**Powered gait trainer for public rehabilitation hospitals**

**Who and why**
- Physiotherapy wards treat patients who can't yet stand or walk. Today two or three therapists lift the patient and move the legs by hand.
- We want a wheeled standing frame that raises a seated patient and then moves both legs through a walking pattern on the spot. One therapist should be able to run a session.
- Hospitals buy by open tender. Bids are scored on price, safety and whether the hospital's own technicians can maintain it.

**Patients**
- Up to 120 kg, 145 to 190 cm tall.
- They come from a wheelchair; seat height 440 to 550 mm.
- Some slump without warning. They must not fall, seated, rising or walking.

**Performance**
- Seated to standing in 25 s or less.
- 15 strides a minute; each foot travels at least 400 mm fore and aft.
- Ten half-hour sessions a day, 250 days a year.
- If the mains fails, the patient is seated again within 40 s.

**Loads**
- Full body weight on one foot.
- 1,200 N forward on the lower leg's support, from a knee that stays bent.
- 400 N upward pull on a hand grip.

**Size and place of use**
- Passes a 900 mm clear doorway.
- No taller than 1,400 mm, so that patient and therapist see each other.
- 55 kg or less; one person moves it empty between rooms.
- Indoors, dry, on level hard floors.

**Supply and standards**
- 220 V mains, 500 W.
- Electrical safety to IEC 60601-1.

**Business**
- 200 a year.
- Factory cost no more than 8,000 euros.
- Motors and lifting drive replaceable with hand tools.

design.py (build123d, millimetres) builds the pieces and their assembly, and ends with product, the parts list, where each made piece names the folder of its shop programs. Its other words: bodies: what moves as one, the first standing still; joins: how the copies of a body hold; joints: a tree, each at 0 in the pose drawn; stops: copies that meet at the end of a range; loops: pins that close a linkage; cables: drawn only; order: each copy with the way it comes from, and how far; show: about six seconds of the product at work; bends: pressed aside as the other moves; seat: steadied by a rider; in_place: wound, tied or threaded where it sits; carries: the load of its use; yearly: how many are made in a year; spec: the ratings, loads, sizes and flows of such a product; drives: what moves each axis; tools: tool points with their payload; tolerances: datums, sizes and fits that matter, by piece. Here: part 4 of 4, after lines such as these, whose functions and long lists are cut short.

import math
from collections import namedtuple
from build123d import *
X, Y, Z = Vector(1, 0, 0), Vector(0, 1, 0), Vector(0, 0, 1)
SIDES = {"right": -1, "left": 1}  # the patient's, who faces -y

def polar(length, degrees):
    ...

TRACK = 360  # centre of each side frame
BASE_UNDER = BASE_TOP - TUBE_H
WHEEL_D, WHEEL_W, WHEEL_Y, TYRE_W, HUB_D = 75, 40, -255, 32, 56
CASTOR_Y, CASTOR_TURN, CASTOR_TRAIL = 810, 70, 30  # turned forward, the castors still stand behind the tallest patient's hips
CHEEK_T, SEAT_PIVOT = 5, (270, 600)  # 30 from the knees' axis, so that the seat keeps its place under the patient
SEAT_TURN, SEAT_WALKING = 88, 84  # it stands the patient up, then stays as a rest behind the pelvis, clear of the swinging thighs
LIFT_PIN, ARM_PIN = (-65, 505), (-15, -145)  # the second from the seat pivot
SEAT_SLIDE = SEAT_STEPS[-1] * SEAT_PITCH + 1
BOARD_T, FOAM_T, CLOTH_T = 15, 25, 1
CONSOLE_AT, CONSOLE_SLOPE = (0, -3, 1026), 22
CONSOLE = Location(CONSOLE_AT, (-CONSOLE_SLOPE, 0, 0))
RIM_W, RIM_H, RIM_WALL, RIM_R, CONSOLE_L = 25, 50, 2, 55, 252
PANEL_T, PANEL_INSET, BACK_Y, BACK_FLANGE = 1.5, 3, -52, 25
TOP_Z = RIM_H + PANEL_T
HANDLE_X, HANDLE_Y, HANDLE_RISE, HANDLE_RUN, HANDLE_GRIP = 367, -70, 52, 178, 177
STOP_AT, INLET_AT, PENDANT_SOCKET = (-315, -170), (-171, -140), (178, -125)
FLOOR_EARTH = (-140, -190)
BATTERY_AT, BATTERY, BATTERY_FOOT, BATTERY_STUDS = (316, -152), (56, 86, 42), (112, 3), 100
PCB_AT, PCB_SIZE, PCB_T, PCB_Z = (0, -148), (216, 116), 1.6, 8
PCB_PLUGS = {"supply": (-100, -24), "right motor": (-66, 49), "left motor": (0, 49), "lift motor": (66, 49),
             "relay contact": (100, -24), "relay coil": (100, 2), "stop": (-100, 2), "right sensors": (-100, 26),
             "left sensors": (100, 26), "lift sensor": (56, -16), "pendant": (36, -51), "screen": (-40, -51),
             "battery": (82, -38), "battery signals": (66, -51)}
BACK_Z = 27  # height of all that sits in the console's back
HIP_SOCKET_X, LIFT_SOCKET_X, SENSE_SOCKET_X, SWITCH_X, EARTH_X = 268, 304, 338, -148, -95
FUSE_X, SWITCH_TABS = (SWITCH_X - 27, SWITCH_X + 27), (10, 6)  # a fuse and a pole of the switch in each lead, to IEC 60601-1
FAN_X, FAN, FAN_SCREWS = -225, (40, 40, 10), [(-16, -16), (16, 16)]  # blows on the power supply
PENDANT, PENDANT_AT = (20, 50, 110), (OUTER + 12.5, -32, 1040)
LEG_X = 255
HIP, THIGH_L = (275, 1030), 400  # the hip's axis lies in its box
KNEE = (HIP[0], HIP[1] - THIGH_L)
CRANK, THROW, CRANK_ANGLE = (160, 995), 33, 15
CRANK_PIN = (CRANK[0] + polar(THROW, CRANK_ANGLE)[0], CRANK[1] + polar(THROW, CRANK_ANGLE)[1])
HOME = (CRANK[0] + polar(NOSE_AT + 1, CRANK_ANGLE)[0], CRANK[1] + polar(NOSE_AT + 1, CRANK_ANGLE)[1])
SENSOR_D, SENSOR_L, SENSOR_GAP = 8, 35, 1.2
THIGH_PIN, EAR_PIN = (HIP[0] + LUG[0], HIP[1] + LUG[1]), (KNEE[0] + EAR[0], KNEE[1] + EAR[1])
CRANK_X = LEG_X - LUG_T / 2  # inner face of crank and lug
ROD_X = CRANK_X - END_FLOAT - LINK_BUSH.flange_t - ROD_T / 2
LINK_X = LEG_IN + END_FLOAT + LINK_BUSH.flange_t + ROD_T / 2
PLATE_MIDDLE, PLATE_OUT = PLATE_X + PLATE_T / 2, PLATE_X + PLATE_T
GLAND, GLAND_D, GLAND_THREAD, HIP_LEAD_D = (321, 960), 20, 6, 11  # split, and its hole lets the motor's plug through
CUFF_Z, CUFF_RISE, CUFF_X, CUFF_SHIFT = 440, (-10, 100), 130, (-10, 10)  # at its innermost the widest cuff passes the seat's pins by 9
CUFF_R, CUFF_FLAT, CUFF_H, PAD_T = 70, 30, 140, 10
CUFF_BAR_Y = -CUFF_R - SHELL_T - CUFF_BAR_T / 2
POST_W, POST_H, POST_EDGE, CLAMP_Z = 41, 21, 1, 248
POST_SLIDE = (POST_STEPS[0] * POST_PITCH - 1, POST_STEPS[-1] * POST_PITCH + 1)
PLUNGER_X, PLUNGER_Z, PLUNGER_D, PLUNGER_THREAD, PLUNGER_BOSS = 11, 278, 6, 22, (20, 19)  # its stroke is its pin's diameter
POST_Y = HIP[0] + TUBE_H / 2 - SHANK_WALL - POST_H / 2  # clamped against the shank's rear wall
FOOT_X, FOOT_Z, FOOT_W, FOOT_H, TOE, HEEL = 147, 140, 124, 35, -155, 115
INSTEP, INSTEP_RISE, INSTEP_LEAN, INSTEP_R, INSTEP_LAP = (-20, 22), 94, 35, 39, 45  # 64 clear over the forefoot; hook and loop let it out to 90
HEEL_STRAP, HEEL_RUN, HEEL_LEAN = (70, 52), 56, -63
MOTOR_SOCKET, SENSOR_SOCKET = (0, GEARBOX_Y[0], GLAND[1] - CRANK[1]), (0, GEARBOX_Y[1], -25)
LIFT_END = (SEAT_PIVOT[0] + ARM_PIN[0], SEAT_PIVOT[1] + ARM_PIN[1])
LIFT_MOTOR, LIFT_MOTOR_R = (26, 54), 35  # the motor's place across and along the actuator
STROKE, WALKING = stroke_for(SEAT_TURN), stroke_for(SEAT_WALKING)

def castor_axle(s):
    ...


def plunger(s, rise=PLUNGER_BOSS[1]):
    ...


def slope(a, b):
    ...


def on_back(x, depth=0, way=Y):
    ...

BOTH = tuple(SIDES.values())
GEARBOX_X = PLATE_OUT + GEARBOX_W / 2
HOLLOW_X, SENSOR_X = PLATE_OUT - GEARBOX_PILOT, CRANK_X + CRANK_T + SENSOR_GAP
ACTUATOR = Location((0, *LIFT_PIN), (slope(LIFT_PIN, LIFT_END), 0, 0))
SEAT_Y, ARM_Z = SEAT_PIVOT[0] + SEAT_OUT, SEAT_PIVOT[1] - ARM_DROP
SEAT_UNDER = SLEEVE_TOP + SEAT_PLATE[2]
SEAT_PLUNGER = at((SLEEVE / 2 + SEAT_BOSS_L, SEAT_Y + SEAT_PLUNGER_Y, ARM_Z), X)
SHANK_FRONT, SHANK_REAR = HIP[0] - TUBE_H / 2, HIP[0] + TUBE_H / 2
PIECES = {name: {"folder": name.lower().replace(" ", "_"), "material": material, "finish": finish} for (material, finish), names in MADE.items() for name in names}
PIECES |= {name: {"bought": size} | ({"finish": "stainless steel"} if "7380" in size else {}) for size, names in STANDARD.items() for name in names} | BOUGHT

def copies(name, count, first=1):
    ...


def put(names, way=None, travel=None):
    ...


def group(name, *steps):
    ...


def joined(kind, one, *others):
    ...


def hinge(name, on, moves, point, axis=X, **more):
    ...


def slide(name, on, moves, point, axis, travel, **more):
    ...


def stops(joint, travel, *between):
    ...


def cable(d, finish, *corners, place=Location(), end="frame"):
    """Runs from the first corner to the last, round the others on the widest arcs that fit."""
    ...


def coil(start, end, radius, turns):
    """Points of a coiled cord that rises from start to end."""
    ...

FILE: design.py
# ---- One side of the machine: its bodies, joins, joints and steps
def side(name, s):
    k = (s + 1) // 2
    one = lambda piece: f"{piece}-{k + 1}"
    some = lambda piece, count: copies(piece, count, k * count + 1)
    column, cover, grip = (f"{name.title()} {piece}-1" for piece in ("column", "hip cover", "handle"))
    out, leg = s * X, s * LEG_X
    rivets, cuff_straps, hip_bushes, knee_bushes = some("Strap rivet", 8), some("Cuff strap", 2), some("Hip bush", 2), some("Knee bush", 2)
    (rod_pin, link_pin), (pivot_washer, *knee_washers), sensor_nuts = some("Eye pin", 2), some("Knee washer", 3), some("Sensor nut", 2)
    dowels = some("Thigh dowel", 4)
    instep, heel = (Z.rotate(Axis.X, lean) for lean in (INSTEP_LEAN, HEEL_LEAN))
    bodies = {
        "wheel": [one("Front wheel"), one("Wheel hub")], "castor": [one("Castor fork")], "castor wheel": [one("Castor wheel")],
        "crank": [*map(one, ("Gearmotor shaft", "Crank key", "Crank", "Crankshaft", "Crankshaft washer", "Crankshaft screw", "Bearing inner ring",
                             "Crank pin", "Crank pin washer", "Crank pin screw"))],
        "rod": [one("Thigh rod"), *some("Rod bush", 2)], "link": [one("Knee link"), *some("Link bush", 2)],
        "thigh": [*map(one, ("Hip head", "Thigh tube", "Knee eye", "Rod pin washer", "Rod pin nut")), rod_pin, *hip_bushes, *some("Thigh screw", 4), *dowels, *knee_bushes],
        "shank": [*map(one, ("Shank tube", "Inner knee plate", "Outer knee plate", "Knee pivot", "Knee pivot nut", "Link pin washer", "Link pin nut", "Post bolt", "Post lever")),
                  link_pin, one("Knee stop pin"), one("Plunger boss"), one("Plunger body"), *some("Knee bolt", 2), pivot_washer, *knee_washers, *some("Knee nut", 2)],
        "plunger": [one("Plunger pin")],
        "foot": [*map(one, ("Foot post", "Foot bracket", "Foot rim", "Foot deck", "Foot strap", "Strap tail", "Heel strap")),
                 *some("Post screw", 4), *some("Post washer", 4), *some("Foot pillar", 4), *some("Deck screw", 4), *rivets],
        "slider": [*map(one, ("Cuff bracket", "Slider bolt", "Slider lever")), *some("Guide pin", 2)],
        "cuff": [*map(one, ("Cuff shell", "Cuff bolt", "Cuff knob", "Cuff pad", "Cuff cover", "Cuff buckle")), *some("Cuff rivet", 2), *cuff_straps],
    }
    joins = [  # all welds are TIG on aluminium and MIG on steel, made before coating
        *joined("weld", one("Side rail"), column, one("Brace"), one("Rail end plate"), *some("Fishplate", 2)),
        *joined("weld", column, one("Brace"), one("Push handle")),
        *joined("weld", one("Rail end plate"), one("Front saddle")), *joined("weld", "Base bow-1", *some("Wheel cheek", 2)),
        *joined("weld", one("Rear leg"), one("Castor boss")), *joined("press", one("Rear leg"), one("Leg cap")),
        *joined("weld", one("Crossbar plate"), *copies("Crossbar", 2)), *joined("weld", one("Pivot cheek"), "Lower strut-1", "Upper strut-1"),
        *joined("weld", "Lower strut-1", one("Lift ear")), *joined("weld", "Seat arm-1", one("Arm ear")),
        *joined("weld", "Console rim-1", one("Console bracket")), *joined("weld", grip, one("Handle foot")), *joined("press", grip, one("Handle cap")),
        *joined("press", one("Console bracket"), one("Bracket cap")), *joined("press", "Console rim-1", one("Console cap")),
        *joined("weld", cover, one("Hip cover face")), *joined("glue", one("Brush holder"), one("Hip plate"), one("Bristles")),
        *joined("press", one("Hip plate"), one("Bearing outer ring")), *joined("press", one("Hip head"), *hip_bushes, *dowels[2:]),
        *joined("weld", one("Crank"), one("Crankshaft"), one("Crank pin")), *joined("press", one("Cuff bracket"), *some("Guide pin", 2)),
        *joined("press", one("Thigh rod"), *some("Rod bush", 2)), *joined("press", one("Knee link"), *some("Link bush", 2)),
        *joined("press", one("Knee eye"), *knee_bushes, *dowels[:2]), *joined("press", one("Outer knee plate"), one("Knee stop pin")),
        *joined("weld", one("Shank tube"), one("Plunger boss")),
        *joined("weld", one("Foot rim"), one("Foot deck")),
        *joined("glue", one("Cuff cover"), one("Cuff shell"), one("Cuff pad")), *joined("sew", one("Cuff cover"), *cuff_straps), *joined("sew", one("Cuff buckle"), *cuff_straps),
    ]
    own = lambda part: f"{name} {part}"
    joints = [
        hinge(own("crank"), "frame", own("crank"), (s * CRANK_X, *CRANK), -X, after={"lift": WALKING}),  # this way the foot goes back low and comes forward high
        hinge(own("rod pin"), own("crank"), own("rod"), (s * ROD_X, *CRANK_PIN)),
        hinge(own("link pin"), own("crank"), own("link"), (s * LINK_X, *CRANK_PIN)),
        hinge(own("hip"), "frame", own("thigh"), (leg, *HIP), -X, range=[-10, 32]),
        hinge(own("knee"), own("thigh"), own("shank"), (leg, *KNEE), range=[-1, 63]),
        slide(own("plunger"), own("shank"), own("plunger"), plunger(s).position, Y, (0, PLUNGER_D), holds_by=[one("Plunger pin"), one("Plunger body")]),
        slide(own("shank length"), own("shank"), own("foot"), (leg, POST_Y, CLAMP_Z), -Z, POST_SLIDE,
              holds_by=[one("Foot post"), one("Plunger pin")], after={own("plunger"): PLUNGER_D}),
        slide(own("cuff height"), own("shank"), own("slider"), (leg, SHANK_FRONT, CUFF_Z), Z, CUFF_RISE, holds_by=[one("Cuff bracket"), one("Shank tube")]),
        slide(own("cuff across"), own("slider"), own("cuff"), (s * CUFF_X, HIP[0] + CUFF_BAR_Y, CUFF_Z), out, CUFF_SHIFT,
              holds_by=[one("Cuff shell"), one("Cuff bracket")], after={"lift": WALKING}),
        hinge(own("wheel"), "frame", own("wheel"), (s * TRACK, WHEEL_Y, WHEEL_D / 2)),
        hinge(own("swivel"), "frame", own("castor"), (s * TRACK, CASTOR_Y, BASE_UNDER - 15), Z),
        hinge(own("castor wheel"), own("castor"), own("castor wheel"), castor_axle(s).position, Plane(castor_axle(s)).z_dir),
    ]
    loops = [{"between": [own("rod"), own("thigh")], "at": [s * ROD_X, *THIGH_PIN], "axis": list(X)},
             {"between": [own("link"), own("shank")], "at": [s * LINK_X, *EAR_PIN], "axis": list(X)}]
    ends = [*stops(own("shank length"), POST_SLIDE, one("Foot post"), one("Post bolt")), *stops(own("plunger"), (0, PLUNGER_D), one("Plunger pin"), one("Plunger body")),
            *stops(own("cuff height"), CUFF_RISE, one("Slider bolt"), one("Shank tube")), *stops(own("cuff across"), CUFF_SHIFT, one("Cuff bolt"), one("Cuff bracket"))]
    frame = [
        group(own("side frame"), put(one("Side rail")), put(column, Z, 40), put(one("Brace"), Z - Y, 40),
              put(one("Push handle"), Y, 30), put(one("Rail end plate"), -Y, 20), put(one("Front saddle"), -Y, 20), put(some("Fishplate", 2), Y, 60)),
        put("@" + own("side frame"), Z, 60), put(some("Bow bolt", 2), out, 80), put(some("Bow nut", 2), -out, 20),
        group(own("rear leg"), put(one("Rear leg")), put(one("Castor boss"), -Z, 40), put(one("Leg cap"), Y, 20),
              put([one("Castor stem"), one("Castor fork"), one("Castor wheel")], -Z, 30)),
        put("@" + own("rear leg"), Y, 120), put(some("Leg bolt", 2), out, 80), put(some("Leg nut", 2), -out, 20),
    ]
    drive = [
        group(own("hip unit"), put(one("Hip plate")), put(one("Hip axle"), out, 80), put(some("Flange screw", 6), out, 25),
              put(one("Home sensor"), out, 40), put(sensor_nuts[0], -out, 20), put(sensor_nuts[1], out, 10),
              put([one("Gearmotor"), one("Gearmotor shaft")], out, 70), put(some("Gearmotor screw", 4), -out, 30), put(one("Motor plug"), -Y, 12),
              put([one("Bearing inner ring"), one("Bearing outer ring")], -out, 25),
              group(own("crank"), put(one("Crank")), put(one("Crankshaft"), out, 25), put(one("Crank pin"), -out, 25)),
              put("@" + own("crank"), -out, 110), put(one("Crank key"), out, 65), put(one("Crankshaft washer"), out, 10), put(one("Crankshaft screw"), out, 30),
              put([one("Brush holder"), one("Bristles")], -Z, 20)),
        put(some("Hip sleeve", 4), -out, 55), put(some("Hip standoff", 4), -out, 20), put("@" + own("hip unit"), -out, 90),
        put(some("Hip washer", 4), out, 10), put(some("Hip bolt", 4), out, 110),
        group(own("thigh"), put(one("Hip head")), put(hip_bushes[0], out, 20), put(hip_bushes[1], -out, 20),
              group(own("rod"), put(one("Thigh rod")), put(some("Rod bush", 2), out, 15)), put("@" + own("rod"), -out, 30),
              put(rod_pin, -out, 35), put(one("Rod pin washer"), out, 15), put(one("Rod pin nut"), out, 15),
              put(one("Thigh tube"), -Z, 80), put(one("Knee eye"), -Z, 80), put(some("Thigh screw", 4), Y, 30), put(dowels, out, 55),
              put(knee_bushes[0], out, 20), put(knee_bushes[1], -out, 20)),
        put("@" + own("thigh"), -out, 60), put(one("Axle washer"), -out, 10), put(one("Axle screw"), -out, 30),
        group(own("link"), put(one("Knee link")), put(some("Link bush", 2), -out, 15)), put("@" + own("link"), -out, 20),
        put(one("Crank pin washer"), -out, 10), put(one("Crank pin screw"), -out, 25),
        group(own("shank"), put(one("Shank tube")), put(one("Plunger boss"), Y, 10), put(one("Inner knee plate"), -out, 10), put(one("Outer knee plate"), out, 10),
              put(some("Knee bolt", 2), -out, 90), put(knee_washers, out, 15), put(some("Knee nut", 2), out, 20),
              group(own("foot"), put(one("Foot bracket")), put(one("Foot post"), Z, 20), put(some("Post washer", 4), -Z, 10), put(some("Post screw", 4), -Z, 35), put(some("Foot pillar", 4), Z, 15),
                    group(own("foot plate"), put(one("Foot rim")), put(one("Foot deck"), Z, 50), put(one("Foot strap"), out, 20),
                          put(one("Strap tail"), instep, 120), put(one("Heel strap"), heel, 80), put(rivets[:4], X, 12), put(rivets[4:], -X, 12)),
                    put("@" + own("foot plate"), Z, 45), put(some("Deck screw", 4), Z, 15)),
              put("@" + own("foot"), -Z, 170), put(one("Post bolt"), -Y, 50), put(one("Post lever"), Y, 25),
              put([one("Plunger body"), one("Plunger pin")], Y, 35),
              put(one("Cuff bracket"), -out, 55), put(some("Guide pin", 2), -Y, 25), put(one("Slider bolt"), -Y, 75), put(one("Slider lever"), Y, 25)),
        put("@" + own("shank"), -Z, 70), put(one("Knee pivot"), -out, 90), put(one("Knee stop pin"), out, 20), put(pivot_washer, out, 15), put(one("Knee pivot nut"), out, 20),
        put(link_pin, out, 40), put(one("Link pin washer"), -out, 15), put(one("Link pin nut"), -out, 15),
        group(own("hip cover"), put(cover), put(one("Hip cover face"), -out, 10), put(one("Gland"), -Y, 15), put(one("Gland nut"), Y, 15)),
        put("@" + own("hip cover"), -out, 150), put(some("Cover top screw", 2), Z, 15), put(one("Cover rear screw"), Y, 15),
        group(own("cuff"), put(one("Cuff cover")), put(cuff_straps, Y, 90), put(one("Cuff buckle"), Y, 10), put(one("Cuff shell"), -Y, 30),
              put(some("Cuff rivet", 2), -Y, 12), put(one("Cuff pad"), Z, CUFF_H + 10), put(one("Cuff bolt"), Y, 35)),
        put("@" + own("cuff"), Y, 25), put(one("Cuff knob"), -Y, 20),
    ]
    return {"bodies": {own(part): names for part, names in bodies.items()}, "joins": joins, "joints": joints, "loops": loops, "stops": ends, "frame": frame, "drive": drive}


RIGHT, LEFT = (side(name, s) for name, s in SIDES.items())
TOP, BACK = Vector(0, *polar(1, 90 - CONSOLE_SLOPE)), Vector(0, *polar(1, -CONSOLE_SLOPE))  # the console's own z and y
HARNESS = [*copies("Belt strap", 2), *copies("Leg strap", 2)]
PATIENT = 1180  # newtons
GRIP = (CONSOLE * Pos(HANDLE_X - HANDLE_GRIP + 70, HANDLE_Y - HANDLE_RUN, TOP_Z + HANDLE_RISE)).position
LIFT_WAY = Vector(0, *polar(1, slope(LIFT_PIN, LIFT_END)))


def on_board(name, rise=0):
    x, y = PCB_PLUGS[name]
    return PCB_AT[0] + x, PCB_AT[1] + y, rise or PCB_Z + PCB_T


def from_board(name, d, rise, *corners):
    return cable(d, "black rubber", on_board(name), on_board(name, rise), *corners, place=CONSOLE)


def into_socket(x, z=0, turn=-80):
    return (x, turn, BACK_Z + z), (x, BACK_Y - 8, BACK_Z + z)


def mains_lead(colour, s, pole, terminal):
    """From a pole of the inlet through its fuse and its side of the switch to the supply."""
    fuse, tab, tip = FUSE_X[(s + 1) // 2], SWITCH_X + s * SWITCH_TABS[0] / 2, BACK_Y - 18
    upper, lower = (BACK_Z + k * SWITCH_TABS[1] / 2 for k in (1, -1))
    runs = [[(*pole, 14), (*pole, BACK_Z), (fuse, -100, BACK_Z), (fuse, BACK_Y - 30, BACK_Z)],
            [(fuse - s * 4, tip + 2, upper), (tab + s * 2.4, tip + 2, upper)],
            [(tab, tip, lower), (tab, terminal, 21), (-194, terminal, 21)]]
    return [cable(2.5, f"{colour} plastic", *run, place=CONSOLE) for run in runs]


def plug_end(x, beyond=0):
    return tuple((on_back(x) * Pos(Z=28 + beyond)).position)


def on_actuator(x, y, z):
    return tuple((ACTUATOR * Pos(x, y, z)).position)


def lift_lead(z, beyond=0):
    x, y = polar(LIFT_MOTOR_R + beyond, -45)
    return on_actuator(LIFT_MOTOR[0] + x, LIFT_MOTOR[1] + y, z)


def hip_lead(s):
    (x, z), plug = GLAND, CRANK[0] + MOTOR_SOCKET[1] - 26
    return cable(HIP_LEAD_D, "black rubber", plug_end(s * HIP_SOCKET_X), plug_end(s * HIP_SOCKET_X, 40), (s * HIP_SOCKET_X, -35, 965), (s * x, -40, 950),
                 (s * x, 0, z), (s * x, plug - 24, z), (s * GEARBOX_X, plug - 10, z), (s * GEARBOX_X, plug, z))


def sensor_lead(s):
    y, z = CRANK[0] + SENSOR_SOCKET[1] + 13, CRANK[1] + SENSOR_SOCKET[2]
    return cable(3, "black rubber", (s * (SENSOR_X + SENSOR_L), *HOME), (s * (PLATE_OUT + 20), *HOME), (s * GEARBOX_X, y + 16, z + 24), (s * GEARBOX_X, y + 16, z), (s * GEARBOX_X, y, z))


def pendant_cord():
    """Hangs ahead of the swinging legs."""
    start = [tuple((CONSOLE * Pos(PENDANT_SOCKET[0] + x, PENDANT_SOCKET[1], -22)).position) for x in (18, 55)]
    low, middle, high, r = (316, -70, 358), (317, -70, 514), (339, -55, 758), 10
    x, y, z = PENDANT_AT
    down = cable(3.2, "white plastic", *start, (260, -88, 882), (253, -86, 768), (169, -86, 572), (153, -84, 465), (211, -80, 376), (280, -80, 354), (low[0], low[1] - r, low[2]))
    up = cable(3.2, "white plastic", (high[0], high[1] - r, high[2]), (high[0] + 18, high[1] - r, high[2] + 2), (x, y, 870), (x, y, z - 12))
    return down | {"through": down["through"][:-1] + coil(low, middle, r, 20) + coil(middle, high, r, 30)[1:] + up["through"][1:]}


product = {
    "name": "Powered gait trainer",
    "yearly": 200,
    "pieces": PIECES,
    "bodies": {
        "frame": [], **RIGHT["bodies"], **LEFT["bodies"], "actuator": ["Actuator case-1"], "push rod": ["Actuator rod-1"],
        "seat arm": ["Seat arm-1", "Arm barrel-1", *copies("Arm ear", 2), *copies("Arm bush", 2), *copies("Arm cap", 2), "Push rod pin-1", "Push rod clip-1"],
        "seat": ["Seat sleeve-1", "Weld nut-1", "Seat knob-1", "Seat boss-1", "Seat plunger body-1", "Seat plate-1", "Seat board-1", "Seat foam-1", "Seat cover-1",
                 *copies("Seat screw", 4), *HARNESS, "Belt buckle-1", *copies("Belt clamp", 2), *copies("Belt screw", 4), *copies("Belt nut", 4)],
        "seat plunger": ["Seat plunger pin-1"],
    },
    "joins": [
        *RIGHT["joins"], *LEFT["joins"],
        *joined("weld", "Strut foot-1", "Lower strut-1"), *joined("weld", "Strut foot-2", "Upper strut-1"), *joined("weld", "Seat arm-1", "Arm barrel-1"),
        *joined("press", "Arm barrel-1", *copies("Arm bush", 2)), *joined("press", "Seat arm-1", *copies("Arm cap", 2)),
        *joined("weld", "Seat sleeve-1", "Seat plate-1", "Weld nut-1", "Seat boss-1"), *joined("glue", "Seat board-1", "Seat foam-1", "Seat cover-1"),
        *joined("press", "Seat board-1", *copies("Belt nut", 4)),
        *joined("weld", "Console rim-1", "Console top-1", "Console back-1", "Pendant holster-1"),
        *joined("press", "Console top-1", *copies("Screen stud", 4)), *joined("press", "Console floor-1", "Earth stud-2", *copies("Battery stud", 2), *copies("Board standoff", 5)),
        *joined("press", "Console back-1", "Earth stud-1"), *joined("snap", "Console back-1", "Mains switch-1"), *joined("rests", "Pendant-1", "Pendant holster-1"),
        *joined("snap", "Arm pivot-1", "Pivot clip-1"), *joined("snap", "Push rod pin-1", "Push rod clip-1"),
    ],
    # once the thigh screws are tight, the dowels' holes are drilled and reamed through tube and spigot at once
    "tolerances": {"together": [["Thigh tube", "Hip head"], ["Thigh tube", "Knee eye"]]},
    "joints": [
        hinge("seat arm", "frame", "seat arm", (0, *SEAT_PIVOT), range=[0, SEAT_TURN]),
        hinge("actuator pin", "frame", "actuator", (0, *LIFT_PIN), range=[-2, 19]),
        slide("lift", "actuator", "push rod", on_actuator(0, 200, 0), LIFT_WAY, (0, STROKE)),
        slide("seat depth", "seat arm", "seat", (0, SEAT_Y, ARM_Z), Y, (-SEAT_SLIDE, SEAT_SLIDE), holds_by=["Seat arm-1", "Seat plunger pin-1"], after={"seat plunger": PLUNGER_D}),
        slide("seat plunger", "seat", "seat plunger", SEAT_PLUNGER.position, X, (0, PLUNGER_D), holds_by=["Seat plunger pin-1", "Seat plunger body-1"]),
        *RIGHT["joints"], *LEFT["joints"],
    ],
    "loops": [{"between": ["push rod", "seat arm"], "at": [0, *LIFT_END], "axis": list(X)}, *RIGHT["loops"], *LEFT["loops"]],
    # only the thigh tube parts the bristles: the head's spigot, its screws and its dowel pass with it
    "bends": [[f"Bristles-{k}", piece] for k in (1, 2) for piece in (f"Thigh tube-{k}", f"Hip head-{k}", *copies("Thigh screw", 2, 4 * k - 1), f"Thigh dowel-{4 * k - 1}")],
    "stops": [*stops("seat depth", (-SEAT_SLIDE, SEAT_SLIDE), "Seat knob-1", "Seat arm-1"),
              *stops("seat plunger", (0, PLUNGER_D), "Seat plunger pin-1", "Seat plunger body-1"), *RIGHT["stops"], *LEFT["stops"]],
    # 1180 N on the lower deck ask 55 N m of a crank, and 83 N m at the worst place of the turn; 120 kg ask 3700 N of the lift
    # on the seat's middle and 4600 N under the tallest patient's hips; a drop onto the middle with twice that weight puts 5900 N on it,
    # and under those hips 9300 N at the worst, which it has to hold but not to push
    # no drive has a brake: a self-locking worm holds each
    "drives": [{"joint": "lift", "by": ["Actuator case-1", "Actuator rod-1"], "rated": 6000, "peak": 6000, "speed": 8, "brake": True},
               *[{"joint": f"{name} crank", "by": [f"Gearmotor-{k}", f"Gearmotor shaft-{k}"], "rated": 60, "peak": 120, "speed": 90, "brake": True} for k, name in enumerate(SIDES, 1)]],
    # the seat lifts the patient's 120 kg; then the patient stands on the decks, held by the harness, and each cuff swings a leg, 16% of that
    "tools": [{"on": "Seat cover-1", "at": [0, SEAT_Y, SEAT_UNDER + BOARD_T + FOAM_T], "payload_kg": 120},
              *[{"on": f"Foot deck-{k}", "at": [s * FOOT_X, HIP[0], FOOT_Z + FOOT_H], "payload_kg": 120} for k, s in enumerate(BOTH, 1)],
              *[{"on": f"Cuff shell-{k}", "at": [s * CUFF_X, HIP[0], CUFF_Z], "payload_kg": 19} for k, s in enumerate(BOTH, 1)]],
    "carries": [{"on": ["Seat cover-1"], "newtons": PATIENT}],
    # the patient on one foot, a bent stance knee pressing forward, and a hand pulling up on a grip
    "spec": {"grams": 55000, "volts": 220, "watts": 500,
             "loads": [{"on": "Foot deck-2", "newtons": PATIENT, "way": [0, 0, -1]}, {"on": "Cuff shell-2", "newtons": 1200, "way": [0, -1, 0]},
                       {"on": "Left handle-1", "newtons": 400, "way": [0, 0, 1], "at": list(GRIP)}]},
    # Mains, 220 V 2.3 A: inlet, a fuse in each lead, two-pole switch, power supply; earth to the studs of console and floor, and on to the supply.
    # +24 V, 25 A (37 A for 3 s), from the power supply to the board; through the stop relay's contact it feeds the three bridges.
    # The standby battery floats on that rail through the board's battery plug, and gives it 20 A when the mains fails.
    # +12 V, 20 mA, from the board's own regulator to the bridges' six gate drivers.
    # +12 V, 0.15 A, from the power supply's own output to the fan, which draws air in through the console's back.
    # A 0.5 A fuse on the board feeds the home sensors and the relay's coil, whose 50 mA pass the stop button and a transistor;
    # the controller must turn that on anew after a stop.
    # +5 V, 1 A, from the board's regulator: controller, screen, pendant, encoders and the actuator's Hall sensor.
    # Each hip motor (10 A, 20 A peak, never both at once; the controller holds the two together to a mean of 16 A), its encoder and its home sensor: one bridge and one input plug, socket, drive cable, gearmotor.
    # Lift motor (6 A, only while the legs stand): third bridge, black cable; its Hall sensor: grey cable. The worms hold without brakes.
    # On the battery's mains-fail signal the controller straightens both legs (4 s at the most), lowers the seat (20 s) and then turns the battery off;
    # that takes 0.06 Ah. It starts no session unless the battery reports ready. The motors' hexagons and the manual lowering are for a dead controller.
    "cables": [
        *mains_lead("brown", -1, (-175, -138), -96), *mains_lead("blue", 1, (-168, -136), -108),
        cable(2.5, "green plastic", (-167, -142, 14), (-167, -142, 36), (EARTH_X - 2, -95, 36), (EARTH_X - 2, BACK_Y - 2.8, 36), place=CONSOLE),
        cable(2.5, "green plastic", (EARTH_X + 2, BACK_Y - 2.8, 38), (EARTH_X + 2, -100, 40), (-120, -120, 18), (-194, -120, 18), place=CONSOLE),
        cable(2.5, "green plastic", (-169, -146, 14), (-169, -146, 32), (FLOOR_EARTH[0], -146, 32), (FLOOR_EARTH[0], -150, 12), (FLOOR_EARTH[0], FLOOR_EARTH[1] + 11, 12),
              (FLOOR_EARTH[0], FLOOR_EARTH[1] + 11, 0.8), place=CONSOLE),
        *[cable(1.5, f"{colour} plastic", (FAN_X + FAN[0] / 2, -58, z), (-190, -58, z), (-190, -84, z), (-202, -84, z), place=CONSOLE) for colour, z in (("red", 13), ("black", 11))],
        from_board("supply", 6, 31, (-160, -172, 28), (-194, -172, 21)),
        from_board("relay contact", 6, 31, (180, -172, 28), (220, -172, 21)),
        from_board("relay coil", 3, 24, (220, -146, 21)),
        from_board("stop", 3, 42, (-190, -218, 38), (STOP_AT[0], -218, 25), (STOP_AT[0], STOP_AT[1] - 10, 25)),
        from_board("screen", 3, 22, (0, -170, 22), (0, -170, RIM_H - 12)),
        from_board("pendant", 3, 33, (100, -199, 33), (125, -190, 42), (*PENDANT_SOCKET, 40), (*PENDANT_SOCKET, 6)),
        from_board("right motor", 4, 30, (-120, -86, 30), (-160, -75, 41), (-195, -75, 41), (-230, -75, 25), *into_socket(-HIP_SOCKET_X, -2, -75)),
        from_board("right sensors", 3, 46, (-195, -73, 46), (-235, -73, 30), *into_socket(-HIP_SOCKET_X, 3, -73)),
        from_board("left motor", 4, 31, (60, -78, 25), *into_socket(HIP_SOCKET_X, -2, -78)),
        from_board("left sensors", 3, 30, (160, -73, 30), *into_socket(HIP_SOCKET_X, 3, -73)),
        from_board("lift motor", 4, 26, (130, -90, 18), (260, -90, 18), *into_socket(LIFT_SOCKET_X, 0, -90)),
        from_board("lift sensor", 3, 34, (125, -140, 34), (160, -92, 44), (300, -84, 44), *into_socket(SENSE_SOCKET_X, 0, -84)),
        from_board("battery", 5, 28, (190, -215, 30), (300, -215, 30), (300, BATTERY_AT[1] - BATTERY[1] / 2, 30)),
        from_board("battery signals", 3, 22, (130, -217, 22), (300, -217, 22), (300, BATTERY_AT[1] - BATTERY[1] / 2, 22)),
        *map(hip_lead, BOTH), *map(sensor_lead, BOTH),
        cable(6, "black rubber", plug_end(LIFT_SOCKET_X), plug_end(LIFT_SOCKET_X, 28), (260, -50, 890), (197, -72, 708), (138, -74, 552), lift_lead(-10, 60), lift_lead(-10), end="actuator"),
        cable(5, "grey plastic", plug_end(SENSE_SOCKET_X), plug_end(SENSE_SOCKET_X, 20), (312, -4, 1005), (252, -35, 866), (202, -60, 700), (138, -62, 562), lift_lead(4, 55), lift_lead(4), end="actuator"),
        pendant_cord(),
    ],
    "order": [
        put("Base bow-1"), put(["Wheel cheek-1", "Wheel cheek-4"], -X, 20), put(["Wheel cheek-2", "Wheel cheek-3"], X, 20),
        *[step for k, s in enumerate(BOTH, 1) for step in (put([f"Front wheel-{k}", f"Wheel hub-{k}", f"Wheel sleeve-{k}"], -Y, 80), put(f"Wheel bolt-{k}", s * X, 80), put(f"Wheel nut-{k}", -s * X, 25))],
        *RIGHT["frame"], *LEFT["frame"],
        group("crossbars", put(copies("Crossbar", 2)), put(copies("Crossbar plate", 2), Y, 20)),
        put(copies("Column sleeve", 6), -Y, 35), put("@crossbars", -Y, 40), put(copies("Crossbar bolt", 6), -Y, 55), put(copies("Crossbar nut", 6), Y, 20),
        group("seat bracket", put(["Lower strut-1", "Upper strut-1"]), put(copies("Strut foot", 2), -Y, 20),
              put(["Pivot cheek-1", "Lift ear-1"], -X, 20), put(["Pivot cheek-2", "Lift ear-2"], X, 20)),
        put("@seat bracket", Y, 30), put(copies("Strut bolt", 8), -Y, 55), put(copies("Strut nut", 8), Y, 20),
        group("seat arm", put("Seat arm-1"), put("Arm barrel-1", X, 40), put("Arm ear-1", -X, 20), put("Arm ear-2", X, 20),
              put("Arm bush-1", -X, 15), put("Arm bush-2", X, 15), put("Arm cap-1", Z, 15), put("Arm cap-2", Y, 15)),
        put("@seat arm", Y, 80), put("Arm pivot-1", X, 70), put("Pivot clip-1", Y, 20),
        put(["Actuator case-1", "Actuator rod-1"], -Z, 80), put(["Case pin-1", "Push rod pin-1"], X, 70),
        put("Actuator washer-1", -X, 25), put("Actuator nut-1", -X, 25), put("Push rod clip-1", Y, 20),
        group("seat", put("Seat sleeve-1"), put("Weld nut-1", -Z, 10), put("Seat boss-1", X, 10), put("Seat plate-1", Z, 10), put("Seat board-1", Z, 10),
              put(copies("Belt nut", 4), Z, 15), put("Seat foam-1", Z, 10), put("Seat cover-1", Z, 50), put(copies("Seat screw", 4), -Z, 20),
              put("Belt buckle-1", Z, 20), *[put(strap) | {"in_place": "threaded"} for strap in HARNESS], put(copies("Belt clamp", 2), -Z, 20), put(copies("Belt screw", 4), -Z, 30)),
        put("@seat", Y, 200), put("Seat knob-1", -Z, 65), put(["Seat plunger body-1", "Seat plunger pin-1"], X, 35),
        *RIGHT["drive"], *LEFT["drive"],
        group("console", put("Console rim-1"), put("Console back-1", BACK, 90), put("Console top-1", TOP, 20), put(copies("Console bracket", 2), -Z, 20),
              put("Pendant holster-1", X, 20), put(copies("Screen stud", 4), TOP, 15), put("Earth stud-1", BACK, 15), put(copies("Nut bar", 2), BACK, 65), put(copies("Nut bar screw", 2), TOP, 15),
              *[step for k, (name, s) in enumerate(SIDES.items(), 1) for step in (
                  group(f"{name} handle", put(f"Handle foot-{k}"), put(f"{name.title()} handle-1", TOP, 20), put(f"Handle cap-{k}", -s * X, 15)), put(f"@{name} handle", TOP, 20))],
              put(copies("Handle screw", 4), TOP, 30), put(copies("Bracket cap", 2), -Z, 15), put(copies("Console cap", 2), BACK, 15),
              put("Touch screen-1", -TOP, 60), put(copies("Screen nut", 4), -TOP, 15),
              put("Stop button-1", TOP, 40), put("Stop nut-1", -TOP, 60), put([*copies("Fuse holder", 2), "Mains switch-1", *copies("Socket", 2), "Lift socket-1", "Sensor socket-1"], BACK, 40),
              put([*copies("Fuse nut", 2), *copies("Socket nut", 3), "Sensor socket nut-1", "Earth tag-1", "Fan-1"], -BACK, 32), put("Earth nut-1", -BACK, 12), put(copies("Fan screw", 2), BACK, 10),
              group("console floor", put("Console floor-1"), put(["Earth stud-2", *copies("Battery stud", 2), *copies("Board standoff", 5)], -TOP, 15),
                    put("Earth tag-2", TOP, 15), put("Earth nut-2", TOP, 15), put(["Power supply-1", "Stop relay-1", "Battery-1", "Controller board-1"], TOP, 20), put(copies("Battery nut", 2), TOP, 45),
                    put(copies("Unit screw", 4), -TOP, 15), put(copies("Board screw", 5), TOP, 15), put(["Mains inlet-1", "Pendant socket-1"], -TOP, 25),
                    put(["Inlet nut-1", "Socket nut-4"], TOP, 25), put(["Inlet cap-1", "Pendant plug-1"], -TOP, 15)),
              put("@console floor", -TOP, 60), put(copies("Floor screw", 6), -TOP, 15), put([*copies("Console plug", 2), "Lift plug-1", "Sensor plug-1"], BACK, 15)),
        put(copies("Console sleeve", 4), -Y, 35), put("@console", -Y, 60), put(copies("Console bolt", 4), -Y, 100),
        *[step for k, s in enumerate(BOTH) for step in ({"put": copies("Console nut", 2, 2 * k + 1), "path": [[0, 16, 0], [s * 40, 0, 0]]},
                                                        put(f"Side cover-{k + 1}", s * X, 20), put(copies("Cover screw", 8, 8 * k + 1), s * X, 15))],
        put("Pendant-1", Z, 60),
    ],
    "show": [{"move": {"lift": STROKE}, "seconds": 1.5}, {"move": {"lift": WALKING}, "seconds": 0.4}, {"move": {"right crank": 180}, "seconds": 1, "steady": True},
             {"move": {"right crank": 540, "left crank": 360}, "seconds": 4, "steady": True}],
}
